We want a delivery robot for hospitals. The firms that run supplies for operating suites keep asking us for one: it should fetch a loaded supply trolley from the sterile store, take it to theatre and leave it there, with nobody touching it. The trolley is ours to design too. Staff will also push it by hand, so it must roll without the robot, and it needs at least 0.75 m² of shelf. They park by eye, so allow for a trolley standing 10 mm off where the robot expects it. Trolley and goods come to 300 kg, sometimes with everything heavy at the top. Plan on 150 sets a year.

It runs at 1.2 m/s on smooth floors, up 1:12 ramps and over 6 mm door sills, for 8 hours on a charge. Doors give 1 m clear. Keep the robot under 1.3 m long for the lifts and under 1.25 m high so people see over it. Robot and empty trolley should stay under 200 kg, because when it dies in a corridor two people must push it aside, load and all. It charges itself at the existing 48 V dock, whose two sprung contacts sit on the centre line 112 and 162 mm above the floor and stand 40 mm out. One person should be able to change the battery without a hoist. People walk all round it, so work to ISO 3691-4. It gets wiped with disinfectant daily and things will be spilt on it.

We're a sheet-metal and machine shop, so no injection or casting tools for this one, and final assembly is two people with hand tools.

# The design

**What the load and the ramp ask**

I count 165 kg for the robot, so it weighs 465 kg laden. A 1:12 ramp then asks 465 × 9.81 × 0.083 = 379 N, and rolling at 1.5% about 68 N more. The load may sit high, the floor may be wet vinyl, and people may stand on any side.

**Decisions**

1. **Carry the trolley; don't tow it.** A tug has only its own weight for grip. With two fifths of 165 kg on its driven wheels it would need a friction of 447 / 647 = 0.69 on the ramp. If the robot backs under the trolley and lifts it, the goods press on the drive wheels and about 0.25 is enough.

2. **Put a tower in front of a low deck.** A flat carrier that hides wholly under the trolley would be shorter, but only 211 mm lies between the floor plate and the lowered table, and lift, drives and castors take most of it. The tower takes the battery, most of the electronics, the screen and most of the forward sensors. The body is 1,100 mm long and 560 mm wide, which leaves 69 mm on each side between the trolley's posts.

3. **Let the payload press the drive wheels.** Six wheels on a rigid frame would leave the driven pair hanging over a dip. Sprung drive wheels would keep a constant grip, but the 300 kg would go to the castors. So a steel rocker on each side joins a drive wheel to the castor behind it.
   - The pivot lies 150 mm behind the drive axle. It takes (635 − 233) / (790 − 233) = 72% of the payload, and the drive wheel takes 178 / 328 = 54% of that, or 1,150 N for the pair.
   - At the foot of the ramp the rocker turns at most 3.6° against the body; rubber stops allow 4°.
   - A spring adds 2.5 N/mm × 38 mm = 95 N on each rocker's nose for the empty robot.

4. **Size the drives for the ramp.** Each 170 mm wheel has a 400 W, 48 V servo gearmotor giving 24 N m, so the pair pushes with 2 × 24 / 0.085 = 565 N against 447 N. At 135 rpm that is 1.2 m/s. The gearbox's own output bearings carry the wheel. Spring-applied brakes hold the robot without power, and a hand lever in the tail releases both.
   - With all the goods high, the motors' peak of 60 N m could lift the front castors. Counted at a height of 1,100 mm, its 1,412 N tip the robot with 1,412 × (1.1 − 0.074) = 1,449 N m about the rocker pivots, and an estimated 1,670 N on the front pair holds only 1,670 × 0.557 = 930 N m against it. So the drivers stop at 30 N m a wheel, which gives 706 N and 724 N m.

5. **Lift on cranks.** Four screw jacks would have to be kept in step. A scissor lies nearly flat at its lowest, where it needs the most force. Two 30 mm shafts with 50 mm cranks, joined by a link, raise the table by 50 mm, and one self-locking actuator turns them.
   - If the whole load came on with the cranks level, the actuator would push 2,943 × 50 / 68 = 2.2 kN, before friction and the table's weight. It gives 4 kN.
   - The link's arms lead the cranks by 45°, so its lever never falls below 35 mm.
   - At the top the cranks stand upright and the load goes straight into the bearings.
   - If one roller took half the load, the shaft would see 1,471 N × 113 mm over 2,650 mm³, or 63 MPa. C45 yields at about 305 MPa, which leaves room for the crank's 14 MPa of shear and for the keyways.
   - The rollers stand only 340 mm apart, so a high load could tip the table. At the top each roller runs into a hook on the table's rail, with 0.2 mm of play.

6. **Locate the trolley with two pins.** Two 20 mm pins, set diagonally on the table, enter funnels with 40 mm mouths. The pins' tips are 10 mm across, so they catch a trolley 15 mm off. Lowered, the pins pass 9 mm under it; raised, its castors hang 23 mm clear of the floor.

7. **Make the trolley a welded stainless frame.** It has two shelves of 744 × 590 mm. With all 273 kg of goods on the upper shelf, each 25 × 25 × 1.5 mm bearer takes 119 N m, or 114 MPa, if they are spread evenly; 304 yields at about 210 MPa. Heaped in the middle they could bring it to 228 MPa, so the bearers need a thicker wall unless the shelf's turned-down edges prove to carry enough.

8. **Watch every side.** A safety scanner looks forward through a slot at 330 mm. Someone lying on the floor stays below that, so it must scan under 200 mm, the height of ISO 3691-4's lying test body, and the nose has to make room. Two more stand in the deck's rear corners, low enough to pass under the trolley, and scan 14 mm above the deck. At 238 mm they too look over someone lying down, so tail and flanks also need a watch under 200 mm. Foam bumpers stand 30 mm ahead of nose and tail. A two-channel safety controller takes the torque off wheels and lift and drops the brakes.

9. **Keep liquid out.** A rim 8 mm high surrounds the deck's opening, and the table's skirt stays inside it over the whole stroke. A tray with a drain hose sits under the scanner's slot.

10. **Meet the dock.** Two brass strips, 90 × 18 mm, stand 3 mm ahead of the nose. The bumper is 27 mm further out, so 13 mm of the dock's 40 mm is left for contact.

**How the pieces are made**

- **Chassis, rockers, lift plate:** mainly laser-cut S235, bent where needed, welded and powder coated. The pivot bores and the holes in floor plate and lift plate are finished after welding, so that weld distortion drops out there.
- **Table, deck frame, battery shelf:** laser-cut 6061, to save mass. Tower posts are sawn slotted profile, which takes fixings at any height.
- **Shafts, cranks, pivot pins:** turned or milled C45; shafts and pins are ground for their bearings.
- **Deep covers:** 4 mm ABS thermoformed over raised tools, which suits 150 a year without moulds. It asks for leaning walls and round corners. Flat covers are laser cut.
- **Face carrier, drip tray, strip insulator:** printed PA12, as their shapes would otherwise need moulds.
- **Bought:** gearmotors, wheels, castors, pillow blocks, actuator, battery, scanners, drivers, controls and fasteners.

**Assembly and service**

1. Fit the front castors, bumpers, controls, servo drivers and posts to the chassis.
2. Build each rocker on the bench, pin it between its cheeks, then add wheel and spring.
3. Build the lift on its dowelled plate, lower it in and bolt it down.
4. Bolt on the tower frame, then battery shelf, electronics and front scanner.
5. Fit nose, deck frame with rear scanners, deck, tail and sides; then tower shell, back and head.
6. Slide in the battery, close the hatch and drop in the table.
7. Weld the trolley, press in its tube ends, fit its castors and set it over the table's pins.

Cables run in two ducts in the tower and two on the floor, with loops at rockers and table. With the side cover off and that side jacked up, a drive wheel comes off outward through a notch in the floor plate. The battery slides out of the rear hatch onto the lowered table.

**Check against the brief**

- **300 kg:** met for the lift's force, the shafts and, under evenly spread goods, the trolley's bearers; goods heaped in mid-shelf stay open. Table, plates and welds are to be load-tested. A high load on the move is missed as long as nothing locks the trolley to the table.
- **1.2 m/s:** met on the level; down a 1:12 ramp it is held to 0.5 m/s.
- **1:12 ramp:** thrust and rocker swing are met; grip on wet vinyl is to be tested, uphill and down.
- **6 mm sills:** missed from a standstill. A 100 mm castor needs 0.54 of its load as push. With an estimated 1,670 N on the front pair that is about 900 N laden, which asks for a friction near 0.5 and is more than the drivers' 706 N; the empty robot needs more than a floor gives. So it must back off and take the sill at a roll: 0.5 m/s gives it 21 J even when empty, and lifting the front pair takes at most 1,670 × 0.006 = 10 J. Crossing at a roll is to be tested.
- **8 hours:** 1,920 Wh × 0.8 / 180 W = 8.5 h; the 180 W is to be tested.
- **Length and height:** met, 1,160 mm over the bumpers and 1,123 mm to the stop button.
- **1 m doors:** met, about 860 mm with the trolley's castors swung outward.
- **200 kg:** 193 kg by estimate, 165 kg of robot with its cables and 28 kg of trolley. That leaves only 7 kg; to be weighed.
- **Shelf area:** met, 0.87 m². **10 mm parking error:** met on size: the funnels catch 15 mm, and 14 mm is left beside the trolley's castors when they are turned inward. Drawing in a fully laden trolley is to be tested.
- **Dock:** contact heights and reach are met.
- **Battery change:** no hoist needed, but the pack weighs 23 kg; to be tried by one person.
- **Trolley by hand:** met, it rolls on four castors of its own, rated 100 kg each.
- **Pushing a dead robot:** to be tested.
- **ISO 3691-4:** missed as long as the scanners look over its lying test body; the rest is to be assessed. At a friction of 0.3 the laden robot needs about 0.7 m to brake, plus reaction. That is 465 × 1.2² / 1.4 = 478 N; down a 1:12 ramp the slope takes 379 N of it and the robot runs on for 3.4 m. So the safety controller has a tilt sensor, and holds it to 0.5 m/s there with a scanner field for 465 × 0.5² / (2 × 99) = 0.6 m plus reaction. The sensor feels a slope only once the robot stands on it, and slowing down from 1.2 m/s would then take 465 × (1.2² − 0.5²) / (2 × 99) = 2.8 m. So the computer must slow it ahead of every ramp on its map; that isn't in the model yet, and how surely it does so is to be assessed. At a friction of 0.3 × 379 / 478 = 0.24 the slope takes all the braking, so stopping on a wet ramp is to be tested before the robot may use one.
- **Disinfectant on ABS, and spills:** to be tested.
- **Fetching and leaving a trolley untouched:** the lift picks it up and sets it down; finding it and backing under it are to be tested.
- **Two people with hand tools:** screws join the main modules; lowering in the lift and the tower frame by hand is to be tried.

Weak spots:

- Nothing holds the trolley down but its weight. The table's pins must lock into the funnels before the robot drives off. The lock, its drive and a switch that proves it shut have to be worked out.
- During pick-up the hooks are not yet engaged, and the table's guide posts take the tilt of an off-centre load; they have to be worked out for it.
- With the table lifted off, the deck is not a step. On its end posts alone, the frame's front strip would see up to 1,000 × 510 / 4 over 469 mm³ = 272 MPa under 1 kN, about yield. A post under its middle halves the span and so the stress, to 136 MPa.

**Not yet safe among people, least of all with a high load**

The model that follows still lacks the watch under 200 mm all round, the lock between table and trolley, the slowing ahead of ramps, guide posts worked out for an off-centre load, and trolley bearers proved for goods heaped in mid-shelf. All of them hold up its release, the run at sills too.

design.py (build123d, millimetres) builds the pieces and their assembly, and ends with product, the parts list, where each made piece names the folder of its shop programs. Part 1 of 5:

FILE: design.py
"""Hospital delivery robot: a sensor tower on a low deck that backs under a trolley, lifts it and carries it off."""

import contextlib
import functools
import itertools
import math

from build123d import *


# Plan of the body: the nose touches y = 0 and looks toward -y; the tail repeats it
NOSE_R = 350
NOSE_ANGLE = 30  # half of the nose arc
CORNER_R = 200
SIDE_DRAFT = 3
TOWER_DEPTH = 315
LENGTH = 1100
WALL = 4
FORMED_WALL = WALL + 0.03  # the sheet forms a little full
SEAM = 1
LAP = 8  # glue land of trim behind a window
TRIM = 1.5  # thickness of the blue trim
GAP = 0.2  # round an inset piece
EDGE_BREAK = 0.3  # x 45 degrees, on the cut edges of floor plate, table, shelves and socket plate
SIDE_ANGLE = 90 - SIDE_DRAFT
CORNER_X = (NOSE_R - CORNER_R) * math.sin(math.radians(NOSE_ANGLE))
CORNER_Y = NOSE_R - (NOSE_R - CORNER_R) * math.cos(math.radians(NOSE_ANGLE))
HALF = CORNER_X + CORNER_R / math.cos(math.radians(SIDE_DRAFT)) + (TOWER_DEPTH - CORNER_Y) * math.tan(math.radians(SIDE_DRAFT))
MIDDLE = LENGTH / 2

# Heights of the covers
COVER_Z = 48
NOTCH_Z, NOTCH_Y = 72, 235  # the bumper lies in this notch of the nose and tail covers
BUMPER_OUT, BUMPER_INSET, BUMPER_BACK = 30, 6, 225  # ahead of the nose, inside the flanks, rear end
BAND_Z = (208, 224)
DECK_Z, DECK_EDGE_R, DECK_DRAFT, DECK_SEAM = BAND_Z[1], 12, 3, 0.5
COAMING, COAMING_LAND, COAMING_R = 8, 4, 4  # the raised rim of the deck's opening
SILL = (536, 20, COAMING)  # under the hatch
COVER_SCREW_Z = (70, 180)  # of the side and tail covers
STRIPE_Z, STRIPE_GAP, STRIPE_Y = 949, 6, 240  # lowest point, width at the sides, rear end
DIP_X, DIP_R = (150, 242), 500
HEAD_Z = (977, 1098)
HEAD_DRAFT, HEAD_EDGE_R = 3, 16  # the walls lean so that the cap leaves its tool
CROWN_R = 4000  # the top falls away to both sides
SCREEN_AT, SCREEN_TILT = (0, 166, 1110), 7
SCREEN, SCREEN_WINDOW = (236, 140), (214, 130)  # for a 9 inch panel, outline 211 x 127
PLATEAU = (270, 160)
HUMP_FOOT, HUMP_FOOT_Y, HUMP_FOOT_Z = (420, 244), 176, 1086

# Features of the front
VISOR, VISOR_Z = (304, 72), 1028
VISOR_R, VISOR_T = 348.3, 0.8
EYE_X, EYE_D, EYE_WIDTH, EYE_GAP = 114, 60, 9, 55
LENS_Z = (1067, 233)
LENS_HOLE, LENS_BEZEL = 12, 26
RECESS, RECESS_Z, RECESS_DEPTH = (212, 126), 868, 42
RECESS_FLOOR, RECESS_FLOOR_Z = (172, 52), 897
RECESS_EDGE_R, RECESS_CREASE_R = 7, 3
RECESS_TOP, CAMERA_TILT, CAMERA_DOWN, CAMERA_PITCH, CAMERA_EYE = 925, 33, 19, 30, 18
SONAR_HOLE, SONAR_BEZEL = 18, 24
TOWER_SONARS = [(0, 796), (0, 768), (0, 466), (0, 438), (-122, 253), (-95, 253), (95, 253), (122, 253)]
NOSE_SONARS = [(x, z) for x in (-102, 102) for z in (184, 156)]
TAIL_SONARS = [(-110, 130), (110, 130)]  # they look under the scanners' plane
TAIL_LENS_Z = 190
DOCK_EYES, DOCK_EYE_HOLE = [(-93, 104), (0, 137), (93, 104)], 10
SLOT, SLOT_Z = (474, 38), 330
STRIP, STRIP_Z = (90, 18), (112, 162)
INSULATOR_SCREWS = [(-36, 137), (36, 137)]
RELIEF_SLOPE = 28  # of the dents and bosses that are formed into the nose
SONAR_RISE = (-0.8, 1.2)  # the upper head of a pair lies in a dimple, and the lower on a boss, both shallow enough to form
EYE_SCOOP, STRIP_GROOVE, DENT_DEPTH = (16, 18), (84, 14), 3  # floors: between the centres of their ends, wide
ACCENT = [(78, 889), (68.5, 868), (65.5, 798), (62, 678), (55, 576), (49, 505), (54, 463), (68, 444), (82, 464), (89, 520), (91, 680), (89, 858)]  # degrees round the corner, height
LAMP = [(35, 200), (41, 172), (74, 172), (82, 200)]  # degrees round the corner, height
CORNER_VIEW = 60  # the corner windows are routed along this bearing
STOP_AT = (228, 262)
STOP_HOLE = 22.3  # IEC 60947-5-1

BAND_LAP, BAND_BACK, LENS_NOTCH = 6, 314, 16
STRIPE_TOP, STRIPE_BACK = 985, 262  # the stripe's upper edge locates the head
ACCENT_FROM, ACCENT_BACK, ACCENT_HEIGHT, ACCENT_Z = 45, 250, 466, 666  # the panel behind the window
BUMPER_LEAD = (18, 6)  # hole in the middle of the rail: from its lower edge, diameter
FORM_FLAT, FORM_GAP = 3.2, 0.75  # straight between two arcs of a hot-bent strip, and the glue line there
HEAD_SCREWS = [(-180, 1022), (180, 1022)]
EYE_BOARD_Y, EYE_BOARD_D, EYE_SCREW_PITCH, LED_ROOM = 59, 64, 24, 16
LINER_BACK, LINER_BEND, LINER_NOTCH = 118, 4, 88

# ISO 261 pitches and ISO 273 clearance holes
PITCH = {3: 0.5, 4: 0.7, 5: 0.8, 6: 1, 8: 1.25, 12: 1.75}
CLEAR = {3: 3.4, 4: 4.5, 5: 5.5, 6: 6.6, 8: 9, 12: 13.5}


# Swivel castor 100, as sold
CASTOR_D = 100  # wheel diameter
CASTOR_W = 32  # tread width
CASTOR_H = 128  # total height, floor to plate top
CASTOR_PL = 100  # plate length
CASTOR_PW = 85  # plate width
CASTOR_PT = 3  # plate thickness
CASTOR_HX = 80  # bolt holes apart, along the plate's length
CASTOR_HY = 60  # bolt holes apart, along its width
CASTOR_HOLE = 9  # bolt hole
CASTOR_OFF = 38  # axle behind the swivel axis
CASTOR_HUB = 44  # hub length, between the fork's legs
CASTOR_AXLE = 10  # axle bolt
CASTOR_T = 2.5  # fork sheet thickness
CASTOR_RACE = 64  # diameter of the swivel bearing
CASTOR_RH = 10  # height of the swivel bearing

# Pillow block UCP206, as sold
PILLOW_H = 42.9  # shaft height
PILLOW_L = 165  # length of the foot
PILLOW_A = 48  # width of the foot
PILLOW_E = 121  # bolt spacing
PILLOW_HOLE = 17  # bolt slot width
PILLOW_SLOT = 21  # bolt slot length
PILLOW_G = 17  # foot thickness at the bolts
PILLOW_TOP = 84  # height in all
PILLOW_BODY = 31  # width of the housing round the bearing
PILLOW_BORE = 30  # shaft diameter
PILLOW_SEAT = 62  # ball seat of the insert
PILLOW_B = 38.1  # inner ring's length
PILLOW_SHORT = 15.9  # inner ring from the middle to its short end
PILLOW_BO = 19  # insert's outer ring width
PILLOW_RIM = 39.7  # inner ring's outside
PILLOW_GRUB = 6  # two grub screws, 120 degrees apart
PILLOW_KEY = 3  # hexagon key for them
PILLOW_END = 5  # grub screws from the long end

# Chassis
FLOOR_Z, FLOOR_T, FLOOR_INSET = 30, 8, 8
FLOOR_TOP = FLOOR_Z + FLOOR_T
FLOOR_TOOLING, FLOOR_TOOLING_D = [(0, 150), (-220, 490), (220, 490), (0, 950)], 8  # tooling holes, which hold the plate while its edges are broken
PLATE_T, SHEET_T = 6, 3
RIB, RIB_X, RIB_LENGTH, CROSS_RIB_Y = (12, 20), 26, 960, (300, 520, 746, 784)
PIVOT_RIB, PIVOT_RIB_Y = (50, 12), 765  # lies flat, under the motor
BUMPER_RAIL_TOP = 70
CASTOR_X, CASTOR_Y, REAR_CASTOR, CASTOR_OPENING, CASTOR_SWAY = 155, 195, (145, 930), 184, 8
POCKET_WIDTH, POCKET_LENGTH, POCKET_BEND = 114, 200, 8
POCKET_TOP = CASTOR_H + PLATE_T
POCKET_TAP_Y, FRONT_TAP_X = 64, 45
BLOCK, BLOCK_LENGTH, BLOCK_HOLE_IN = 30, 40, 21  # bonded blocks that hold the covers
INSERT_D = 6  # M5 heat-set insert
END_BLOCK_Y, SHELL_BLOCK_Z = 285, (400, 640, 890)
SIDE_POST, SIDE_POST_Y, TAIL_POST_Y, POST_THREAD = (30, 20), (327, 760), 850, (10, 13)  # M4: tapped and drilled depth
POST_D, DECK_POSTS = 16, [(-66, 1030), (66, 1030), (0, 338)]  # the last one halves the span of the deck frame's front strip
END_THREAD, END_DRILL, END_CHAMFER = 18, 22, 0.5  # in the ends of posts and pillars
DECK_UNDER = DECK_Z - WALL
FRAME_T, FRAME_INSET = 8, 13  # the deck lies on this frame all round
FRAME_WINDOW, FRAME_WINDOW_AT = (100, 90), (62, 950)
FRAME_Z = DECK_UNDER - FRAME_T
DECK_SCREWS_AT = [(242, 410), (242, 730), (100, 1040)]
DECK_HOLE, LIMITER_D, DECK_WASHER = 8.2, 8, (18, 6.4, 1.6)  # ISO 7093 washer on a sleeve, so that the cover is not crushed

TRACK, DRIVE_Y, WHEEL_D, WHEEL_W, TYRE = 450, 640, 170, 40, 12
WHEEL_WEB, WHEEL_BOLT_CIRCLE, WHEEL_SPIGOT = (-13, -1), 36, 20  # from the wheel's middle plane
GEARBOX, GEARBOX_LENGTH, GEARBOX_PILOT, GEARBOX_BOLTS, OUTPUT_D = 80, 88, 62, 64, 50
MOTOR, MOTOR_X, MOTOR_ENDS = 60, -48, (62, 140, 172, 195)  # ends of adapter, motor, brake and encoder
MOTOR_PLUG, MOTOR_PLUG_AT = (16, 14, 22), [(160, -16), (183, 16), (183, -16)]  # sockets of power, encoder and safe speed
RELEASE_LEVER, RELEASE_LEVER_AT = (16, 7, 22), (150, 0)
PIVOT_Y, PIVOT_Z, PIVOT_D, PIVOT_LENGTH, ROCK = 790, 74, 20, 80, 4
ARM_X, ARM_T, ARM_R = 188, 12, 4
SPRING_D, SPRING_WIRE, SPRING_COILS, SPRING_FREE = 24.5, 2.5, 15, 110  # 2.5 N/mm: 95 N on the rocker's nose give the empty robot its grip
SPRING_Y, SPRING_Z, SPRING_TONGUE, SPIGOT, SPIGOT_TIP = 544, 76, (13, 14), (18, 18), 3
ARM = [(530, 60), (592, 60), (600, 44), (815, 44), (850, 116), (980, 116), (980, 142), (810, 156), (710, 126), (562, 126), (562, SPRING_Z), (530, SPRING_Z)]  # y, z
PAD_T, PAD_GUSSET = 10, (20, 810)  # the castor's pad runs forward along the arm: width and y of its tip
ROCKER_HUB, ROCKER_HUB_X = (36, 50), 207
PIVOT_BUSH, PIVOT_FLANGE, BUSH_PRESS, PIVOT_PLAY = (23, 16.5), (30, 1.5), 0.04, 0.25  # ISO 3547
CHEEK_T, CHEEK_FOOT, CHEEK_D = 8, 80, 44
KEEPER, KEEPER_SLOT, KEEPER_SCREWS = (38, 22), (4, 4), [(-11, -22), (11, -22)]  # the slot in the pin: wide, deep
STOP_PAD, STOP_PAD_AT = (24, 6), (189, 576)
# Openings in the floor for gearbox, rocker arm and wheel, by their corners and radius; the wheel draws off outward
DRIVE_ROOMS = [((94, 592), (HALF, 690), 10), ((182, 592), (206, 736), 10), ((202, 558), (HALF, 722), 3)]
ROOM_CORNER_R = 3  # on the corners of the plate that jut into these openings
ROD_PLAY, LEAD_IN = 0.04, 1
AXLE_Z = WHEEL_D / 2
OUTPUT_FACE = TRACK / 2 + WHEEL_WEB[0] - ARM_X
CHEEK_GAP = ROCKER_HUB[1] + 2 * (PIVOT_FLANGE[1] + PIVOT_PLAY)
CHEEK_X = (ROCKER_HUB_X - CHEEK_GAP / 2 - CHEEK_T, ROCKER_HUB_X + CHEEK_GAP / 2 + CHEEK_T)  # outer faces of a pair

# Lift
LIFT_PLATE_Z = 148
LIFT_PLATE = [(162, 358), (162, 510), (207, 530), (207, 556), (203, 566), (203, 596), (99, 620), (99, 900)]  # one half; its ear seats the spring and stops the rocker
SPRING_LENGTH = LIFT_PLATE_Z - SPRING_Z
LIFT_TOP = LIFT_PLATE_Z + PLATE_T
SPACER_D, SPACER_BORE, PILLAR_D, PILLARS_AT = 16, 7, 20, [(140, 422), (150, 550), (72, 692), (44, 878)]
SHAFT_D, SHAFT_PLAY, SHAFT_LENGTH, SHAFT_Y = 30, 0.02, 360, (445, 785)
PILLOW_X, PILLOW_WASHER = 75, (30, 13, 6)  # DIN 7349
DOWEL, PILLOW_DOWELS = (6, 24), [(-75, -14), (75, 14)]  # on the foot
KEY, KEY_SEAT, KEY_WAY, KEY_END = (8, 7), 4, 3.3, 2  # DIN 6885; the outer seats stop short of the shaft's ends
CRANK, CRANK_T, HUB_D, TIP_D = 50, 18, 52, 28
CRANK_X = SHAFT_LENGTH / 2 - CRANK_T  # flush with the shaft's ends, which the rails' hooks pass
CRANK_ANGLE, CRANK_SWING, CRANK_OVERRUN, LINK_LEAD = 32, 90, 0.3, 45
LEVER, LEVER_HUB, LEVER_T, LINK_ARM_T = 106, 32, 6, 14  # the actuator's whole stroke turns it through the cranks' swing
LINK_T, LINK_WIDTH, PIN_D, PIN_PLAY = 10, 24, 10, 0.1
LINK_SHOULDER, LINK_EYE_T, LINK_FACE = 10, 9.4, 26  # ISO 7379, +0.25: the faced eyes keep 0.5 to 0.9 of end play
ROLLER_D, ROLLER_W, ROLLER_COLLAR, ROLLER_STUD, ROLLER_THREAD, ROLLER_PITCH = 32, 14, 0.6, 25, 14, 1.5  # KR32
ACTUATOR_AT, ACTUATOR_SHUT, ACTUATOR_STROKE, ACTUATOR_ROD, ACTUATOR_OFFSET = (411, 95), 300, 150, 30, 54
TABLE_Y, TABLE_ENDS, TABLE_INSET, TABLE_T, TABLE_R = 635, (342, 882), 5, 8, 15  # it roofs the deck's opening
SKIRT, SKIRT_Y, SKIRT_DEPTH, SKIRT_T, SKIRT_RIM, SKIRT_GAP = (400, 502), 615, 72, 1.5, (35, 15), 4  # it sinks outside the pillow blocks' washers
RAIL, RAIL_AT, RAIL_SCREWS_AT, RAIL_TOOLING = (12, 426, 35), (189, 638), (-195, -65, 65, 195), (-160, 0, 160)
# As the cranks come upright, each roller runs into a hook of its rail, which keeps the table from tipping while the robot travels.
# Lower down the hooks are free: the table sinks by its own weight alone, and lifts off for service
HOOK_WALL, HOOK_MOUTH, HOOK_THROAT, HOOK_REACH = 12, ROLLER_D + 0.2, 19, 24  # throat and tip: ahead of the shaft and behind it
HOOK_TIP_R, HOOK_BACK_R = 2, 7
GUIDES_AT, ROD_D, GUIDE_LENGTH, GUIDE_HOLE, TABLE_WASHER = [(130, 390), (75, 655)], 16, 150, 9.5, (16, 8.4, 1.6)
GUIDE_PLAY = 0.2  # off the posts, so that the four don't bind in their plain bushes and the table sinks by its own weight
GUIDE_SINK = (18, 4.7)  # the posts' screws lie under the table's face, over which the battery slides
BUSH_D, BUSH_LENGTH, BUSH_FLANGE, BUSH_FLANGE_T, BUSH_BOLT_CIRCLE, BUSH_SINK = 28, 37, 48, 6, 38, 4.1  # plain bush in the sizes of LMF16
CART_PIN, CART_PIN_TIP, CART_PIN_THREAD, CART_PIN_AT = (20, 18), 5, (12.5, 14.5), (228, 150)  # M8: tapped and drilled depth
CART_SWITCH_AT, CART_SWITCH_LENGTH, CART_SWITCH_SUNK = (107, 420), 35, 0.5
LUG_LENGTH, LUG_TAIL = 66, (110, 16, 6)  # length, depth at root and tip: the tail spreads the actuator's moment along the lift plate
LIFT_WINDOWS = [(788, 44, 186), (590, 90, 100)]  # for the lever and for access: y, width, length
ROLLER_ARM, LINK_ARM, ACTUATOR_ARM = (CRANK, 0, CRANK_T, 12), (CRANK, LINK_LEAD, LINK_ARM_T, 8), (LEVER, LINK_LEAD + 180, LEVER_T, PIN_D)
END_KEY_X = CRANK_X + CRANK_T / 2 - KEY_END
KEYS = [(-END_KEY_X, CRANK_T), ((LEVER_HUB - LEVER_T) / 2, LEVER_HUB), (END_KEY_X, CRANK_T)]  # x, length
SHAFT_Z = LIFT_TOP + PILLOW_H
ROLLER_X = CRANK_X + CRANK_T + ROLLER_COLLAR + ROLLER_W / 2
TABLE_UNDER = SHAFT_Z + CRANK * math.sin(math.radians(CRANK_ANGLE)) + ROLLER_D / 2 + RAIL[2] + SKIRT_T
TABLE_TOP = TABLE_UNDER + TABLE_T

# Tower frame and electrics
BACK_T, PANEL_T = 4, 6
BACK_Y = TOWER_DEPTH - BACK_T
PROFILE, PROFILE_X, PROFILE_TOP, PROFILE_THREAD = 30, 225, 994, 22
PROFILE_Y = (170, BACK_Y - PROFILE / 2)
GROOVE, GROOVE_LIP, GROOVE_WIDTH, GROOVE_DEPTH, PROFILE_BORE = 8.2, 2.2, 16.5, 9, 6.8  # 30 x 30, slot 8
PANEL_Y = PROFILE_Y[0] - PROFILE / 2
PANEL_Z, PANEL_SCREW_Z, BACK_SCREW_Z = (550, 990), (575, 965), (590, 940)
HATCH_Z, HATCH_SCREW_Z = (DECK_Z + SILL[2], 560), (330, 530)
BRACE, BRACE_Z, BRACE_SCREW_Z = (150, 290), 385, (260, 510)
DUCT_DEPTH, DUCT_WALL, TOWER_DUCT, TOWER_DUCT_Z, FLOOR_DUCT, FLOOR_DUCT_AT = 25, 1.2, (80, 230), 415, (25, 160), (70, 540)
HEAD_BLOCK, HEAD_BLOCK_Y, CLINCH_HOLE, COVER_WASHER = (50, 40, 20), 231, 6.4, (10, 5.3, 1)
TRAY_INSET, TRAY_FRONT, CABLE_WAY = 22, 34, (380, 80, 12)
FORK, FORK_JAW, FORK_PLAY = (36, 20), 4, 0.5  # of the charging block, on the tray's edge
BATTERY, BATTERY_Y, BATTERY_R, BATTERY_HANDLE = (370, 160, 235), 204, 10, (130, 24, 16)
BATTERY_POLES, POLE_Y = (-160, 20, 150), 240  # x of data socket, minus and plus
BATTERY_SHELF, SHELF_PILLAR, SHELF_PILLAR_Y = (126, BACK_Y), 100, (150, 240)  # its front and rear edge
BATTERY_GUIDE, BATTERY_GUIDE_X = (20, 151, 30), 197
SHELF_Z = LIFT_TOP + SHELF_PILLAR
BATTERY_Z = SHELF_Z + PLATE_T  # just above the lowered table, onto which the pack slides out between the cart pins
EAR_Y = BATTERY_Y + BATTERY[1] / 2 - SHEET_T
SEAT_X, SEAT_INSET = 160, 34  # the shell stands on two pillars and two ledges, and is screwed to two tabs
ANGLE, TAB_Z = 30, 925
SLEEVE_GRIP, SLEEVE_BARB, BARB_PITCH, BARBS = 0.3, 0.7, 1.5, 3
SOCKET_H, SENSOR_DEPTH, SCREEN_DEPTH, SWITCH_DEPTH, STOP_TRAVEL = 8, 16, 22, 45, 4
SCANNER, SCANNER_Y, SCANNER_Z, SCANNER_BOLTS = 80, 68, 260, 60
SCANNER_NECK, SCANNER_TOPS, SCANNER_SEAL, SEAL_GRIP = 76, (36, 58, 84, 92), (96, 2), 0.6  # tops of case, neck, window and cap
# A scanner stands in each rear corner of the deck, low enough to pass under the trolley. Its 270 degrees run from straight ahead
# to straight across, so that it watches the tail, its flank, and the gap between deck and table, 14 above the deck
TAIL_SCANNER_AT, TAIL_SCANNER_TURN, TAIL_SCAN_Z, TAIL_ADJUSTER_LENGTH, NECK_HOLE = (195, 945), 135, 238, 60, 79
# The drip tray lies on the front scanner's case, under the notch of the slot's liner, and drains through the floor plate
DRIP_TRAY, DRIP_WALL, DRIP_GAP, DRIP_SKIRT = 150, 2, 1.5, 4
DRAIN_AT, DRAIN_HOSE, DRAIN_SPIGOT, DRAIN_HOLE = (64, 47), (11, 8), (8.4, 5.5, 14), 12  # outside, inside, long
ADJUSTERS, ADJUSTER_LENGTH, ADJUSTER_NUT = [(-76, 72), (76, 72), (0, 115)], 125, 5.2
CAMERA, CAMERA_GAP, CAMERA_BOLTS, BRACKET_W, BRACKET_T, BRACKET_SCREW_Z = (92, 23, 25), 1.5, 45, 70, 2, 882
BRACKET_WASHER = (9, 4.3, 0.8)
STRIP_Y, STRIP_BOLTS, INSULATOR, INSULATOR_BACK = (-3, 12), 50, (104, 82), 20
STRIP_THREAD, TERMINAL_NOTCH, SPRING_WASHER = (10, 12), 12, (10, 5.3, 0.5)  # DIN 137, pressed flat
RING_TERMINAL, CABLE_LUG = (9.5, 5.3, 1, 5.6, 13.7), (12.5, 8.4, 2, 6.8, 21)  # for M5 and M8: palm, hole, thickness, barrel, reach
FAN_AT, FAN_BOLTS, SPEAKER_AT, SPEAKER_BOLTS, INLET_AT = (0, 880), 71.5, (-150, 810), 43, (0, 440)
FAN, FAN_DEPTH, FAN_GUARD_T = 80, 25, 2
RESET_AT = (250, 1045)  # y and z, on the head's right flank
# The service panel looks out of the right flank under the trolley, where no load covers it: all by y and z
SERVICE_PANEL, SERVICE_Y, SERVICE_X, SERVICE_WINDOW, SERVICE_WINDOW_Z = (100, 152, 33), 388, -242, (88, 124), 120
ISOLATOR_AT, CHARGE_SOCKET_AT = (SERVICE_Y, 148), (366, 86)
ISOLATOR_FLANGE, ISOLATOR_BOLTS, ISOLATOR_BARREL, ISOLATOR_STUDS = (60, 8), 48, (50, 36), (26, 14)  # M8 studs: apart, long
# The brake release lies in a recess of the tail, behind the trolley and in line with both brakes. Its lever moves the hand 104 for 12 of wire
RELEASE_PANEL, RELEASE_Y, RELEASE_Z, RELEASE_WINDOW, RELEASE_WINDOW_Z = (90, 142, 33), 1051, 104, (76, 90), 129
RELEASE_FLANGE, RELEASE_BOLTS, RELEASE_BARREL, FERRULE, FERRULE_X = (48, 4), 36, (28, 45), (8, 10), 7
GROMMET_HOLE, GROMMET_BEAD, GROMMET_FLANGE = 12, 1, 2  # where the rear bumper's lead passes the release panel
RELEASE_PIVOT, RELEASE_ARM, RELEASE_HUB, RELEASE_SWING = (0, -8, 22), 66, (16, 12), 90
ANTENNAS = [(-150, 172), (150, 172)]
BOARD_T, BOARD_LIFT = 1.6, 8
BOARD, BOARD_EDGE, BOARD_HOLE = (100, 70), 4.5, 3.2
SENSOR_PORTS = [(13 * (k - 2.5), y) for y in (-28, 28) for k in range(6)]
SWITCHED_PORTS, HOST_PORT = [(43, y) for y in (-13, 0, 13)], (-43, 0)
POWER_PORTS = {"in": (-39, 0), "24 V": (-18, -26), "12 V": (18, -26), "precharge": (-18, 27), "coil": (18, 27)}
NOSE_BOARD_Y, UPPER_BOARD_AT, POWER_BOARD_AT = 71, (0, 640), (100, 745)
# Bought units on the electronics plate: width, height, depth; x and z of the middle; sockets
UNITS = {
    "Computer": ((190, 130, 60), (-95, 880), 17),
    "Converter 24 V": ((70, 120, 40), (70, 890), 2),
    "Converter 12 V": ((70, 120, 40), (155, 890), 2),
    "Safety controller": ((250, 100, 70), (-83, 735), 22),
    "Lift driver": ((60, 90, 35), (-170, 610), 5),
    "Bus block": ((160, 50, 35), (-45, 610), 12),
    "Drive contactor": ((50, 60, 55), (75, 620), 4),
    "Charge contactor": ((50, 60, 55), (130, 620), 4),
    "Main fuse": ((36, 60, 30), (180, 620), 2),
}
SECOND_CONTACTOR_AT = (182, 745)  # in series with the first charge contactor
TILT_SENSOR, TILT_AT = (28, 36, 24), (0, 974)  # it lies on its side, above the computer
FUSED_WAYS = (0, 1, 2, 5, 6, 7, 8)  # of the bus block
DRIVER, DRIVER_AT, DRIVER_SOCKETS, UNIT_FLANGE = (110, 70, 34), (125, 362), 6, 12

# Trolley
TROLLEY, TROLLEY_TOP, TUBE, TUBE_WALL, TUBE_R = (724, 570), 1003, 25, 1.5, 2.5
SMALL_CASTOR_D, SMALL_CASTOR_W, SMALL_CASTOR_H, SMALL_CASTOR_TRAIL = 75, 25, 100, 30
SHELF_T, SHELF_EDGE, UPPER_SHELF = 1.5, 30, 903
GUARD_D, GUARD_Z = 12, (375, 966)
WRAPPED_PACK, SUPPLY_BOX, LINEN_PACK = (270, 240, 42), (270, 220, 72), (280, 250, 96)
PACKS_AT = [(200, 478), (200, 750)]
SOCKET_PLATE, SOCKET_WINDOW, BEARER_PITCH, SIDE_BEARER, PLUG_GRIP = (550, 450, 3), (380, 330), 400, 15, 0.08
SOCKET_TOOLING = (464, 160)  # pitch of the socket plate's four tooling holes
FUNNEL_D, FUNNEL_MOUTH, FUNNEL_BORE, FUNNEL_WALL, FUNNEL_H = 44, 40, 22, 4, 20  # it draws in a pin that is 15 aside
TROLLEY_FOOT = SMALL_CASTOR_H + 2
SHELF = [span + TUBE - 2 * TUBE_R for span in TROLLEY]
SHELF_NOTCH = TUBE - TUBE_R  # at each corner, for a post
BEARER_LENGTH = TROLLEY[0] - SIDE_BEARER
LOWER_SHELF = TABLE_TOP + SOCKET_PLATE[2] + TUBE + SHELF_T


UP = (Align.CENTER, Align.CENTER, Align.MIN)
DOWN = (Align.CENTER, Align.CENTER, Align.MAX)
SIDES = (-1, 1)
UPWARD, DOWNWARD, FORWARD, BACKWARD, ACROSS = (0, 0, 1), (0, 0, -1), (0, -1, 0), (0, 1, 0), (1, 0, 0)


def sin(degrees):
    return math.sin(math.radians(degrees))


def cos(degrees):
    return math.cos(math.radians(degrees))


def tan(degrees):
    return math.tan(math.radians(degrees))


def grid(dx, dy, x=0, y=0):
    """The corners of a rectangle about x, y."""
    return [(x + i * dx / 2, y + j * dy / 2) for i in SIDES for j in SIDES]


def both_sides(points):
    return [(side * x, y) for x, y in points for side in SIDES]


def bore(d, depth):
    """A hole down from each of the builder's locations."""
    Cylinder(d / 2, depth, align=DOWN, mode=Mode.SUBTRACT)


def side_x(y, inset=0):
    """Half the tower's width on its flat sides."""
    return HALF - inset / cos(SIDE_DRAFT) - (TOWER_DEPTH - y) * tan(SIDE_DRAFT)


def on_corner(angle, inset=0):
    return CORNER_X + (CORNER_R - inset) * sin(angle), CORNER_Y - (CORNER_R - inset) * cos(angle)


def on_nose(x, z, inset=0):
    """The plane that touches the nose at x, z and looks outward."""
    angle = math.degrees(math.asin(x / NOSE_R))
    out = Vector(sin(angle), -cos(angle), 0)
    return Plane(Vector(0, NOSE_R, z) + out * (NOSE_R - inset), (cos(angle), sin(angle), 0), out)


def on_side(side, y, z, inset=0, lean=0):
    """The plane that touches a flank at y, z and looks outward."""
    out = Vector(side * cos(SIDE_DRAFT), -sin(SIDE_DRAFT), tan(lean))
    return Plane((side * side_x(y, inset), y, z), (side * sin(SIDE_DRAFT), cos(SIDE_DRAFT), 0), out)


def plan(inset=0, back=TOWER_DEPTH, z=0, rear_r=0):
    """The tower's outline at height z, set in from the skin and closed at y = back."""
    right = [on_corner(NOSE_ANGLE, inset), on_corner(CORNER_VIEW, inset), on_corner(SIDE_ANGLE, inset), (side_x(back, inset), back)]
    left = [(-x, y) for x, y in right]
    with BuildSketch(Plane.XY.offset(z)) as outline:
        with BuildLine():
            ThreePointArc(left[0], (0, inset), right[0])
            for side in (left, right):
                ThreePointArc(*side[:3])
                Line(*side[2:])
            Line(left[3], right[3])
        make_face()
        if rear_r:
            fillet(outline.vertices().group_by(Axis.Y)[-1], rear_r)
    return outline.sketch


def base_plan(inset, front=0, rear=LENGTH):
    """The base's outline from nose to tail, set in from the skin and cut off at two places along y."""
    with BuildSketch() as outline:
        add([plan(inset), TO_TAIL * plan(inset)])
        with Locations((0, MIDDLE)):
            Rectangle(2 * side_x(TOWER_DEPTH, inset), LENGTH - 2 * TOWER_DEPTH)
        with Locations((0, (front + rear) / 2)):
            Rectangle(2 * HALF, rear - front, mode=Mode.INTERSECT)
    return outline.sketch


def wrap(inset, thickness, z0, z1, back=TOWER_DEPTH):
    """A wall that runs round the nose."""
    with BuildPart() as wall:
        extrude(plan(inset, back, z0), z1 - z0, dir=(0, 0, 1))
        extrude(plan(inset + thickness, back + 1, z0), z1 - z0, dir=(0, 0, 1), mode=Mode.SUBTRACT)
    return wall.part


def strip_course(thickness, back):
    """The flats and bends of a strip that lines the skin from flank to flank."""
    inset = WALL + FORM_GAP
    reach = (NOSE_R - inset) / cos(NOSE_ANGLE)
    half_turn = (SIDE_ANGLE - NOSE_ANGLE) / 2
    tip = Vector(0, NOSE_R - reach)
    run = side_x(tip.Y, WALL) / (cos(NOSE_ANGLE) - sin(NOSE_ANGLE) * tan(SIDE_DRAFT))
    knee = tip + Vector(cos(NOSE_ANGLE), sin(NOSE_ANGLE)) * run
    corner_r = CORNER_R - WALL
    nose_r = (run - corner_r * tan(half_turn) - FORM_FLAT) / tan(NOSE_ANGLE)
    end = Vector(side_x(back, WALL), back)
    flat = (end - knee).length - corner_r * tan(half_turn)
    corner = (corner_r - thickness, 2 * half_turn)
    return [flat, corner, FORM_FLAT, (nose_r - thickness, 2 * NOSE_ANGLE), FORM_FLAT, corner, flat]


def strip_start(back, z):
    """Where a strip begins: on the inside of the left flank, running forward, with its own z pointing inward."""
    return Plane((side_x(back, WALL), back, z), (-sin(SIDE_DRAFT), -cos(SIDE_DRAFT), 0), (-cos(SIDE_DRAFT), sin(SIDE_DRAFT), 0))


def strip(course, thickness, back, z0, z1, inset=0):
    """A strip bent along flat lengths and (inside radius, degrees) pairs."""
    start = strip_start(back, 0).offset(inset)
    with BuildPart() as bent:
        with BuildSketch(Plane.XY.offset(z0)):
            with BuildLine():
                ends = []
                for depth in (0, thickness):
                    here, way = start.origin + start.z_dir * depth, start.x_dir
                    for stretch in course:
                        edge = JernArc(here, way, stretch[0] + thickness - depth, -stretch[1]) if isinstance(stretch, tuple) else Line(here, here + way * stretch)
                        here, way = edge @ 1, edge % 1
                    ends.append(here)
                Line(start.origin, start.origin + start.z_dir * thickness)
                Line(*ends)
            make_face()
        extrude(amount=z1 - z0, dir=(0, 0, 1))
    return bent.part


FRONT = Plane.XZ  # sketches in x and z; a negative extrusion runs into the body
CORNER = Plane((CORNER_X, CORNER_Y, 0), (cos(CORNER_VIEW), sin(CORNER_VIEW), 0), (sin(CORNER_VIEW), -cos(CORNER_VIEW), 0))
CAMERA_FACE = Plane((0, CAMERA_DOWN * sin(CAMERA_TILT), RECESS_TOP - CAMERA_DOWN * cos(CAMERA_TILT)), (1, 0, 0), (0, -cos(CAMERA_TILT), -sin(CAMERA_TILT)))
SCREEN_FACE = Plane(SCREEN_AT, (1, 0, 0), (0, -sin(SCREEN_TILT), cos(SCREEN_TILT)))
STOP_LEAN = math.degrees(math.asin(STOP_AT[0] / CROWN_R))
STOP_FACE = Plane((*STOP_AT, HEAD_Z[1] - CROWN_R * (1 - cos(STOP_LEAN))), (cos(STOP_LEAN), 0, -sin(STOP_LEAN)), (sin(STOP_LEAN), 0, cos(STOP_LEAN)))
TO_TAIL = Location((0, LENGTH, 0), (0, 0, 180))

FRONT_CASTORS, REAR_CASTORS = both_sides([(CASTOR_X, CASTOR_Y)]), both_sides([REAR_CASTOR])
PILLARS, GUIDES, DECK_SCREWS, STOP_PADS = (both_sides(points) for points in (PILLARS_AT, GUIDES_AT, DECK_SCREWS_AT, [STOP_PAD_AT]))
SPRING_SEATS = both_sides([(ARM_X + ARM_T / 2, SPRING_Y)])
TRAY_SPACERS = grid(2 * (CASTOR_X + FRONT_TAP_X), 2 * POCKET_TAP_Y, 0, CASTOR_Y)
FRONT_POCKET_TAPS = [(FRONT_TAP_X, side * POCKET_TAP_Y) for side in SIDES]
PROFILES = [(side * PROFILE_X, y) for side in SIDES for y in PROFILE_Y]
BUSH_BOLTS = BUSH_BOLT_CIRCLE * sin(45)
WHEEL_BOLTS = [(WHEEL_BOLT_CIRCLE / 2 * cos(a), WHEEL_BOLT_CIRCLE / 2 * sin(a)) for a in range(0, 360, 60)]
GUIDE_SCREWS = [p for x, y in GUIDES for p in grid(BUSH_BOLTS, BUSH_BOLTS, x, y)]
PILLOW_SCREWS = [p for y in SHAFT_Y for p in grid(2 * PILLOW_X, PILLOW_E, 0, y)]
PILLOW_FEET = {(side, y): Location((side * PILLOW_X, y, LIFT_TOP), (0, 0, 90 * side)) for y in SHAFT_Y for side in SIDES}
DOWELS = [tuple((foot * Pos(p)).position)[:2] for foot in PILLOW_FEET.values() for p in PILLOW_DOWELS]
RAIL_SCREWS = both_sides([(RAIL_AT[0], RAIL_AT[1] + y) for y in RAIL_SCREWS_AT])
CART_PINS = [(side * CART_PIN_AT[0], TABLE_Y - side * CART_PIN_AT[1]) for side in SIDES]
CART_SWITCHES = both_sides([CART_SWITCH_AT])
SHELF_PILLARS = both_sides([(BATTERY_GUIDE_X, y) for y in SHELF_PILLAR_Y])
SEAT_PILLARS = [tuple(on_nose(side * SEAT_X, 0, SEAT_INSET).origin)[:2] for side in SIDES]
TAIL_SCANNERS = both_sides([TAIL_SCANNER_AT])
TO_TAIL_SCANNER = {side: Location((*at, TAIL_SCAN_Z - SLOT_Z), (0, 0, side * TAIL_SCANNER_TURN)) * Pos(0, -SCANNER_Y) for side, at in zip(SIDES, TAIL_SCANNERS)}
TAIL_ADJUSTERS = [tuple((place * Pos(p)).position)[:2] for place in TO_TAIL_SCANNER.values() for p in ADJUSTERS]
DRIP_Z = SCANNER_Z + SCANNER_TOPS[0]
NOSE_SONAR_SEATS = [on_nose(x, z, -rise) for (x, z), rise in zip(NOSE_SONARS, itertools.cycle(SONAR_RISE))]
DOCK_EYE_SEATS, INSULATOR_SEATS = ([on_nose(x, z, DENT_DEPTH) for x, z in points] for points in (DOCK_EYES, INSULATOR_SCREWS))
LAMP_SEAT = Plane((*on_corner(CORNER_VIEW, 3 * WALL), (LAMP[0][1] + LAMP[1][1]) / 2), CORNER.x_dir, -CORNER.z_dir)
SMALL_AXLE = Location((-SMALL_CASTOR_TRAIL, 0, SMALL_CASTOR_D / 2 - SMALL_CASTOR_H), (90, 0, 0))
CAMERA_BACK = CAMERA_FACE.offset(-WALL - CAMERA_GAP - CAMERA[2])
SHELL_SCREW_X = side_x(BACK_Y - BLOCK / 2, WALL) - BLOCK / 2
SHELL_SCREWS = [(side * SHELL_SCREW_X, z) for z in SHELL_BLOCK_Z for side in SIDES]
TAB_Y = BACK_Y - ANGLE
TAB_SCREW_X = side_x(TAB_Y - BLOCK / 2, WALL) - BLOCK / 2
TAB_SCREWS = both_sides([(TAB_SCREW_X, TAB_Z)])
PANEL_SCREWS, BACK_SCREWS, HATCH_SCREWS = ([(side * PROFILE_X, z) for side in SIDES for z in heights] for heights in (PANEL_SCREW_Z, BACK_SCREW_Z, HATCH_SCREW_Z))
BRACE_X, BRACE_Y = PROFILE_X + PROFILE / 2, sum(PROFILE_Y) / 2


def by_flank(side, y):
    """The place of a block or post on the floor plate; its x runs from its screw toward the cover."""
    return Location((side * side_x(y, WALL + BLOCK_HOLE_IN), y, FLOOR_TOP), (0, 0, 90 - side * (90 + SIDE_DRAFT)))


NOSE_BLOCKS = [by_flank(side, END_BLOCK_Y) for side in SIDES]
TAIL_POSTS = [by_flank(side, LENGTH - TAIL_POST_Y) for side in SIDES]
SIDE_POSTS = [Location((side * (HALF - WALL - BLOCK_HOLE_IN), y, FLOOR_TOP), (0, 0, 180 * (side < 0))) for side in SIDES for y in SIDE_POST_Y]
SIDE_POSTS += [TO_TAIL * place for place in TAIL_POSTS]
BLOCK_SCREWS, POST_SCREWS = ([tuple(place.position)[:2] for place in places] for places in (NOSE_BLOCKS, SIDE_POSTS))
FLOOR_SCREWS = PILLARS + POST_SCREWS + DECK_POSTS


def cover_screws(posts):
    return [post * facing((BLOCK_HOLE_IN + WALL, 0, z - FLOOR_TOP), ACROSS) for post in posts for z in COVER_SCREW_Z]


def board_holes(x=0, y=0):
    return grid(BOARD[0] - 2 * BOARD_EDGE, BOARD[1] - 2 * BOARD_EDGE, x, y)


def unit_holes(size, x=0, y=0):
    return [(x, y + side * (size[1] + UNIT_FLANGE) / 2) for side in SIDES]


UNIT_PLACES = [(piece, at) for piece, (_, at, _) in UNITS.items()] + [("Charge contactor", SECOND_CONTACTOR_AT)]
UNIT_SCREWS = [p for piece, at in UNIT_PLACES for p in unit_holes(UNITS[piece][0], *at)]
UNIT_SCREWS += [(TILT_AT[0] + y, TILT_AT[1] + x) for x, y in unit_holes(TILT_SENSOR)]
DRIVERS = [(side * DRIVER_AT[0], DRIVER_AT[1]) for side in SIDES]
DRIVER_SCREWS = [p for at in DRIVERS for p in unit_holes(DRIVER, *at)]
BRACKET_SCREWS = [(side * CAMERA_BOLTS / 2, BRACKET_SCREW_Z) for side in SIDES]
PANEL_STANDOFFS = board_holes(*UPPER_BOARD_AT) + board_holes(*POWER_BOARD_AT)


def pierce(points, d):
    """Round holes in the sketch at hand."""
    with Locations(*points):
        Circle(d / 2, mode=Mode.SUBTRACT)


def sink_d(size):
    """ISO 10642 head."""
    return 2.24 * size


def sink(size, depth):
    """A countersunk hole down from each of the builder's locations."""
    bore(CLEAR[size], depth)
    Cone(0, sink_d(size) / 2, sink_d(size) / 2, align=DOWN, mode=Mode.SUBTRACT)


def countersink(points, z, way, size, depth):
    with Locations(*[facing((x, y, z), way) for x, y in points]):
        sink(size, depth)


def tap(size, thread, drilled):
    """A blind tapped hole down from each of the builder's locations."""
    bore(size, thread)
    bore(round(size - PITCH[size] + 0.01, 1), drilled)


def facing(point, way):
    """A place whose z points that way; its x stays the product's where it can."""
    return Plane(point, (0, 1, 0) if abs(Vector(way).X) > 0.9 else (1, 0, 0), way).location


def bent_section(plane, points, thickness, radius):
    """The section of a sheet that is bent along this middle line."""
    with BuildSketch(plane) as section:
        with BuildLine():
            FilletPolyline(*points, radius=radius + thickness / 2)
            offset(amount=thickness / 2)
        make_face()
        for end, before in (points[:2], points[:-3:-1]):
            way = Vector(end) - Vector(before)
            with Locations(Location(end, math.degrees(math.atan2(way.Y, way.X)))):
                Rectangle(thickness, 2 * thickness, align=(Align.MIN, Align.CENTER), mode=Mode.SUBTRACT)
    return section.sketch


def channel(plane, span, leg, thickness, radius):
    """The section of a channel that hangs from the plane's origin, by its outside sizes."""
    with BuildSketch(plane) as section:
        with Locations((0, -leg)):
            RectangleRounded(span, 2 * leg, radius + thickness)
            RectangleRounded(span - 2 * thickness, 2 * (leg - thickness), radius, mode=Mode.SUBTRACT)
            Rectangle(span, leg, align=(Align.CENTER, Align.MAX), mode=Mode.SUBTRACT)
    return section.sketch


def tube(d, inside, length):
    with BuildPart() as ring:
        with BuildSketch():
            Circle(d / 2)
            Circle(inside / 2, mode=Mode.SUBTRACT)
        extrude(amount=length)
    return ring.part


def bar(width, depth, height):
    with BuildPart() as stock:
        Box(width, depth, height, align=UP)
    return stock.part


# ---------------------------------------------------------------- covers and trim


def accent_outline():
    with BuildSketch(CORNER) as outline:
        with BuildLine():
            Spline([(CORNER_R * sin(a - CORNER_VIEW), z) for a, z in ACCENT], periodic=True)
        make_face()
    return outline.sketch


def lamp_outline(grow=0):
    with BuildSketch(CORNER) as outline:
        Polygon(*[(CORNER_R * sin(a - CORNER_VIEW), z) for a, z in LAMP], align=None)
        fillet(outline.vertices(), 3.5)
        if grow:
            offset(amount=grow)
    return outline.sketch


def stripe_outline():
    """Seen from the side: the narrow gap that runs back under the head."""
    with BuildSketch(Plane.YZ) as outline:
        with Locations((STRIPE_Y, HEAD_Z[0] - STRIPE_GAP)):
            RectangleRounded(STRIPE_Y + 20, 20, 7, align=(Align.MAX, Align.MIN))
    return outline.sketch


def dip_outline():
    """Seen from the front: the gap widens to a crescent."""
    edge = HEAD_Z[0] - STRIPE_GAP
    right = [(DIP_X[0], STRIPE_Z), (DIP_X[1], edge), (DIP_X[1] + 24, edge + 5), (DIP_X[1] + 24, edge + 30)]
    with BuildSketch(FRONT) as outline:
        Polygon(*right, *[(-x, z) for x, z in right[::-1]], align=None)
        fillet([v for v in outline.vertices() if abs(v.X) < DIP_X[0] + 1], DIP_R)
    return outline.sketch


def recess():
    """The scoop under the depth camera: a bowl whose roof is the camera's flat face."""
    rims = []
    for (width, height), z, y, fullness in ((RECESS, RECESS_Z, -3, 3.5), (RECESS_FLOOR, RECESS_FLOOR_Z, RECESS_DEPTH, 1.9)):
        swell = lambda v: math.copysign(abs(v) ** (2 / fullness), v)
        rims.append([Vector(swell(cos(a)) * width / 2, y, z + swell(sin(a)) * height / 2) for a in range(90, 450, 10)])
    steps = [0, *itertools.accumulate((b - a).length for a, b in zip(rims[0], rims[0][1:] + rims[0][:1]))]
    with BuildPart() as scoop:
        loft([Face(Wire(Edge.make_spline(rim, periodic=True, parameters=steps))) for rim in rims], ruled=True)
        split(bisect_by=CAMERA_FACE)
        roof = scoop.faces().filter_by(GeomType.PLANE).filter_by(CAMERA_FACE)[0]
        fillet(roof.edges().filter_by(GeomType.LINE, reverse=True), RECESS_CREASE_R)
    return scoop.part


def tower_body(wall, z0, z1, back):
    """The tower, or with a wall the room inside it."""
    with BuildPart() as body:
        extrude(plan(0, back + wall, z0 - wall), z1 - z0 + 2 * wall, dir=UPWARD)
        add(recess(), mode=Mode.SUBTRACT)
        nose = next(f for f in body.faces() if f.inner_wires())
        fillet(nose.inner_wires()[0].edges(), RECESS_EDGE_R)
        if wall:
            offset(amount=-wall)
    return body.part


def make_tower_shell():
    top = HEAD_Z[0] - SEAM
    with BuildPart() as shell:
        add(tower_body(0, BAND_Z[1], top, TOWER_DEPTH))
        add(tower_body(WALL, BAND_Z[1] - 1, top + 1, TOWER_DEPTH + 1), mode=Mode.SUBTRACT)
        extrude(stripe_outline(), HALF + 1, both=True, mode=Mode.SUBTRACT)
        extrude(dip_outline(), CORNER_Y, dir=BACKWARD, mode=Mode.SUBTRACT)
        with BuildSketch(FRONT):
            with Locations((0, SLOT_Z)):
                SlotOverall(*SLOT)
        extrude(amount=-CORNER_Y, mode=Mode.SUBTRACT)
        window = extrude(accent_outline(), CORNER_R + 5, dir=CORNER.z_dir, mode=Mode.PRIVATE)
        add([window, window.mirror(Plane.YZ)], mode=Mode.SUBTRACT)
        with Locations(*[on_nose(x, z) for x, z in TOWER_SONARS]):
            Hole(SONAR_HOLE / 2, 2 * WALL)
        with Locations(on_nose(0, LENS_Z[1])):
            Hole(LENS_HOLE / 2, 2 * WALL)
        with Locations(CAMERA_FACE), GridLocations(CAMERA_PITCH, 0, 3, 1):
            Hole(CAMERA_EYE / 2, 2 * WALL)
    return shell.part


def head_inset(z):
    """How far the head's drafted wall lies inside the tower's outline at height z."""
    return (z - HEAD_Z[0]) * tan(HEAD_DRAFT) - SEAM


RESET_FACE = on_side(-1, *RESET_AT, head_inset(RESET_AT[1]), HEAD_DRAFT)

@functools.cache
def head_body(wall, below=0):
    """The head, or with a wall the room inside it: drafted sides, a crowned top and the screen's hump."""
    with BuildPart() as head:
        loft([plan(head_inset(z) + wall, TOWER_DEPTH - head_inset(z) - wall, z, 22 - wall - head_inset(z)) for z in (HEAD_Z[0] - below, HEAD_Z[1] + 1)], ruled=True)
        with BuildSketch(FRONT):
            with Locations((0, HEAD_Z[1] - CROWN_R)):
                Circle(CROWN_R - wall)
        extrude(amount=LENGTH, both=True, mode=Mode.INTERSECT)
        fillet(head.faces().sort_by(Axis.Z)[-1].edges(), HEAD_EDGE_R - wall)
        with BuildPart() as hump:
            with BuildSketch(Plane((0, HUMP_FOOT_Y, HUMP_FOOT_Z - wall))):
                RectangleRounded(HUMP_FOOT[0] - 0.3 * wall, HUMP_FOOT[1] - 0.6 * wall, 100)
            with BuildSketch(SCREEN_FACE.offset(-wall)):
                RectangleRounded(PLATEAU[0] - 0.3 * wall, PLATEAU[1] - 0.6 * wall, 30)
            loft(ruled=True)
            fillet(hump.faces().filter_by(GeomType.PLANE).filter_by(SCREEN_FACE)[0].edges(), 25 - wall)
    return head.part


def on_head(x, z, rear=False):
    """The plane that touches the head's rear wall, or the middle of its face, and looks outward."""
    way = 1 if rear else -1
    return Plane((x, TOWER_DEPTH * rear - way * head_inset(z), z), (-way, 0, 0), (0, way * cos(HEAD_DRAFT), sin(HEAD_DRAFT)))


def face_layer(outer, inner):
    """What lies between two depths under the head's face."""
    with BuildPart() as layer:
        for depth, mode in ((outer, Mode.ADD), (inner, Mode.SUBTRACT)):
            with Locations((0, NOSE_R, HEAD_Z[0])):
                Cone(*[NOSE_R - head_inset(z) - depth for z in HEAD_Z], HEAD_Z[1] - HEAD_Z[0], align=UP, mode=mode)
    return layer.part


def visor_outline(grow=0):
    with BuildSketch(FRONT.offset(5)) as outline:
        with Locations((0, VISOR_Z)):
            SlotOverall(VISOR[0] + 2 * grow, VISOR[1] + 2 * grow)
        with Locations((0, LENS_Z[0])):
            Circle(LENS_BEZEL / 2 + 1 - grow, mode=Mode.SUBTRACT)
        fillet([v for v in outline.vertices() if abs(v.X) < LENS_BEZEL], 4 + grow)
    return outline.sketch


def eye_outline(side, grow=0):
    """A ring that is open toward the nose and downward."""
    middle = 270 - side * 45
    radius, half = (EYE_D - EYE_WIDTH) / 2, EYE_WIDTH / 2 + grow
    polar = lambda r, a: Vector(side * EYE_X + r * cos(a), VISOR_Z + r * sin(a))
    with BuildSketch(FRONT.offset(5)) as outline:
        with BuildLine():
            for way in SIDES:
                end = middle + way * EYE_GAP / 2
                ThreePointArc(*[polar(radius + way * half, middle + a) for a in (EYE_GAP / 2, 180, -EYE_GAP / 2)])
                ThreePointArc(polar(radius - half, end), polar(radius, end) + Vector(sin(end), -cos(end)) * way * half, polar(radius + half, end))
        make_face()
    return outline.sketch


def make_head_cap():
    with BuildPart() as cap:
        add(head_body(0))
        add(head_body(WALL, 1), mode=Mode.SUBTRACT)
        extrude(visor_outline(GAP), CORNER_Y, dir=BACKWARD, mode=Mode.SUBTRACT)
        extrude(screen_window(), 2 * WALL, both=True, mode=Mode.SUBTRACT)
        with Locations(on_head(0, LENS_Z[0])):
            Hole(LENS_HOLE / 2, 2 * WALL)
        with Locations(STOP_FACE, RESET_FACE):
            Hole(STOP_HOLE / 2, 2 * WALL)
        with Locations(*[on_head(x, z, rear=True) for x, z in HEAD_SCREWS]):
            Hole(CLEAR[5] / 2, 2 * WALL)
    return cap.part


def screen_window():
    with BuildSketch(SCREEN_FACE) as outline:
        RectangleRounded(*SCREEN_WINDOW, 5)
    return outline.sketch


def visor_layer(outer, inner):
    """As face_layer, but on the leaning cylinder that a flat sheet bends to."""
    face = on_head(0, VISOR_Z)
    with BuildPart() as layer:
        with BuildSketch(Plane(face.origin - face.z_dir * VISOR_R, (1, 0, 0), face.y_dir)):
            Circle(VISOR_R - outer)
            Circle(VISOR_R - inner, mode=Mode.SUBTRACT)
        extrude(amount=VISOR[1], both=True)
    return layer.part


def make_visor():
    with BuildPart() as visor:
        add(visor_layer(0, VISOR_T))
        extrude(visor_outline(), CORNER_Y, dir=BACKWARD, mode=Mode.INTERSECT)
        for side in SIDES:
            extrude(eye_outline(side, GAP), CORNER_Y, dir=BACKWARD, mode=Mode.SUBTRACT)
    return visor.part


def make_face_carrier():
    """Backs the visor, holds the diffusers and carries the eye boards behind a mixing chamber each."""
    with BuildPart() as carrier:
        with BuildSketch(FRONT):
            with Locations((0, VISOR_Z)):
                SlotOverall(VISOR[0] + 2 * LAP, VISOR[1] + 1.5 * LAP)
            with Locations((0, LENS_Z[0])):
                Circle(LENS_HOLE / 2 + 3, mode=Mode.SUBTRACT)
        extrude(amount=-CORNER_Y)
        add(face_layer(2 * WALL, NOSE_R - CORNER_X), mode=Mode.SUBTRACT)
        with BuildSketch(FRONT):
            with Locations(*[(side * EYE_X, VISOR_Z) for side in SIDES]):
                Circle(EYE_BOARD_D / 2 + 0.5)
        extrude(amount=-EYE_BOARD_Y)
        add(face_layer(WALL, CORNER_X), mode=Mode.INTERSECT)
        with BuildPart():  # the visor's bed stands in the window
            add(visor_layer(VISOR_T, WALL + 1))
            extrude(visor_outline(), CORNER_Y, dir=BACKWARD, mode=Mode.INTERSECT)
        with BuildSketch(FRONT.offset(5)):
            with Locations((0, VISOR_Z - 4)), GridLocations(76, 0, 2, 1):
                RectangleRounded(68, 46, 8)
        extrude(amount=-CORNER_Y, mode=Mode.SUBTRACT)
        for side in SIDES:
            extrude(eye_outline(side, GAP / 2), CORNER_Y, dir=BACKWARD, mode=Mode.SUBTRACT)
            with BuildSketch(eye_seat(side)):
                Circle(EYE_D / 2 + 0.5)
                Circle(EYE_D / 2 - EYE_WIDTH - 3, mode=Mode.SUBTRACT)
            extrude(amount=-LED_ROOM, mode=Mode.SUBTRACT)
            with Locations(eye_seat(side).offset(-12)):
                bore(EYE_D - 3 * EYE_WIDTH, EYE_BOARD_Y)  # the pupil is cored out from the front
            with Locations(eye_seat(side)), GridLocations(0, EYE_SCREW_PITCH, 1, 2):
                bore(2.3, 10)
    return carrier.part


def eye_seat(side):
    return Plane((side * EYE_X, EYE_BOARD_Y, VISOR_Z), (-1, 0, 0), BACKWARD)


def make_left_eye_ring():
    with BuildPart() as ring:
        extrude(eye_outline(1), EYE_BOARD_Y - LED_ROOM + 5, dir=BACKWARD)
        add(face_layer(0, CORNER_X), mode=Mode.INTERSECT)
    return ring.part


def mirrored(part):
    with BuildPart() as other:
        add(part)
        mirror(about=Plane.YZ, mode=Mode.REPLACE)
    return other.part


def make_right_eye_ring():
    return mirrored(make_left_eye_ring())


def notch_outline():
    """Seen from the side: the room for the bumper."""
    with BuildSketch(Plane.YZ) as outline:
        with Locations((NOTCH_Y, NOTCH_Z)):
            RectangleRounded(NOTCH_Y + 20, NOTCH_Z - COVER_Z + 10, 7, align=Align.MAX)
    return outline.sketch


def end_body(wall, z0, z1, back):
    """The nose or tail, or with a wall the room inside it."""
    with BuildPart() as body:
        extrude(plan(wall, back, z0), z1 - z0, dir=UPWARD)
    return body.part


def relief(x0, x1, z, width, rise, wall):
    """What a boss adds to the nose, or a dent of negative rise takes from it. It follows the nose from x0 to x1, and has round ends."""
    way, height = math.copysign(1, rise), abs(rise) + 1
    floor = width / 2 - way * wall * tan(RELIEF_SLOPE / 2)
    half = [(floor, rise - wall), (floor + height / tan(RELIEF_SLOPE), rise - wall - way * height)]
    ends = [on_nose(x, z) for x in (x0, x1)]
    with BuildPart() as shape:
        for turn, end in zip((UPWARD, DOWNWARD), ends):
            section = Plane(end.origin, turn, Vector(turn).cross(end.z_dir))
            with BuildSketch(section):
                Polygon(*half, *[(0, v) for _, v in half[::-1]], align=None)
            revolve(axis=Axis(end.origin, end.z_dir), revolution_arc=180)
            if x1 > x0 and turn == UPWARD:
                with BuildSketch(section):
                    Polygon(*half, *[(-u, v) for u, v in half[::-1]], align=None)
                revolve(axis=Axis((0, NOSE_R, 0), UPWARD), revolution_arc=ends[0].z_dir.get_angle(ends[1].z_dir))
    return shape.part


def nose_body(wall, z0, z1, back):
    """With the seats of the sonars, the scoops of the outer dock eyes and the groove between the charging strips."""
    with BuildPart() as body:
        add(end_body(wall, z0, z1, back))
        for (x, z), rise in zip(NOSE_SONARS[::-1], itertools.cycle(SONAR_RISE[::-1])):
            add(relief(x, x, z, SONAR_BEZEL, rise, wall), mode=Mode.ADD if rise > 0 else Mode.SUBTRACT)
        for side, (x, z) in zip(SIDES, DOCK_EYES[::2]):
            add(relief(*sorted((x, x - side * EYE_SCOOP[0])), z, EYE_SCOOP[1], -DENT_DEPTH, wall), mode=Mode.SUBTRACT)
        add(relief(-STRIP_GROOVE[0] / 2, STRIP_GROOVE[0] / 2, DOCK_EYES[1][1], STRIP_GROOVE[1], -DENT_DEPTH, wall), mode=Mode.SUBTRACT)
    return body.part


def end_cover(body):
    with BuildPart() as cover:
        add(body(0, COVER_Z, BAND_Z[0], TOWER_DEPTH))
        add(body(WALL, COVER_Z - 1, BAND_Z[0] + 1, TOWER_DEPTH + 1), mode=Mode.SUBTRACT)
        extrude(notch_outline(), HALF + 1, both=True, mode=Mode.SUBTRACT)
    return cover.part


def strip_outline(grow=0):
    with BuildSketch(FRONT.offset(5)) as outline:
        with Locations(*[(0, z) for z in STRIP_Z]):
            SlotOverall(STRIP[0] + 2 * grow, STRIP[1] + 2 * grow)
    return outline.sketch


def make_nose_cover():
    with BuildPart() as cover:
        add(end_cover(nose_body))
        window = extrude(lamp_outline(GAP), CORNER_R + 5, dir=CORNER.z_dir, mode=Mode.PRIVATE)
        add([window, window.mirror(Plane.YZ)], mode=Mode.SUBTRACT)
        extrude(strip_outline(SEAM), CORNER_X, dir=BACKWARD, mode=Mode.SUBTRACT)
        for seats, d in ((NOSE_SONAR_SEATS, SONAR_HOLE), (DOCK_EYE_SEATS, DOCK_EYE_HOLE), (INSULATOR_SEATS, CLEAR[4])):
            with Locations(*seats):
                Hole(d / 2, 2 * WALL)
    return cover.part


def release_window():
    with BuildSketch(FRONT) as outline:
        with Locations((0, RELEASE_WINDOW_Z)):
            RectangleRounded(*RELEASE_WINDOW, 12)
    return outline.sketch


def make_tail_cover():
    with BuildPart() as cover:
        add(end_cover(end_body))
        extrude(release_window(), CORNER_Y, dir=BACKWARD, mode=Mode.SUBTRACT)
        for places, d in ((TAIL_SONARS, SONAR_HOLE), ([(0, TAIL_LENS_Z)], LENS_HOLE)):
            with Locations(*[on_nose(x, z) for x, z in places]):
                Hole(d / 2, 2 * WALL)
        with Locations(*cover_screws(TAIL_POSTS)):
            sink(4, WALL)
    return cover.part


def make_head_stripe():
    return strip(strip_course(TRIM, STRIPE_BACK), TRIM, STRIPE_BACK, STRIPE_Z - LAP, STRIPE_TOP)
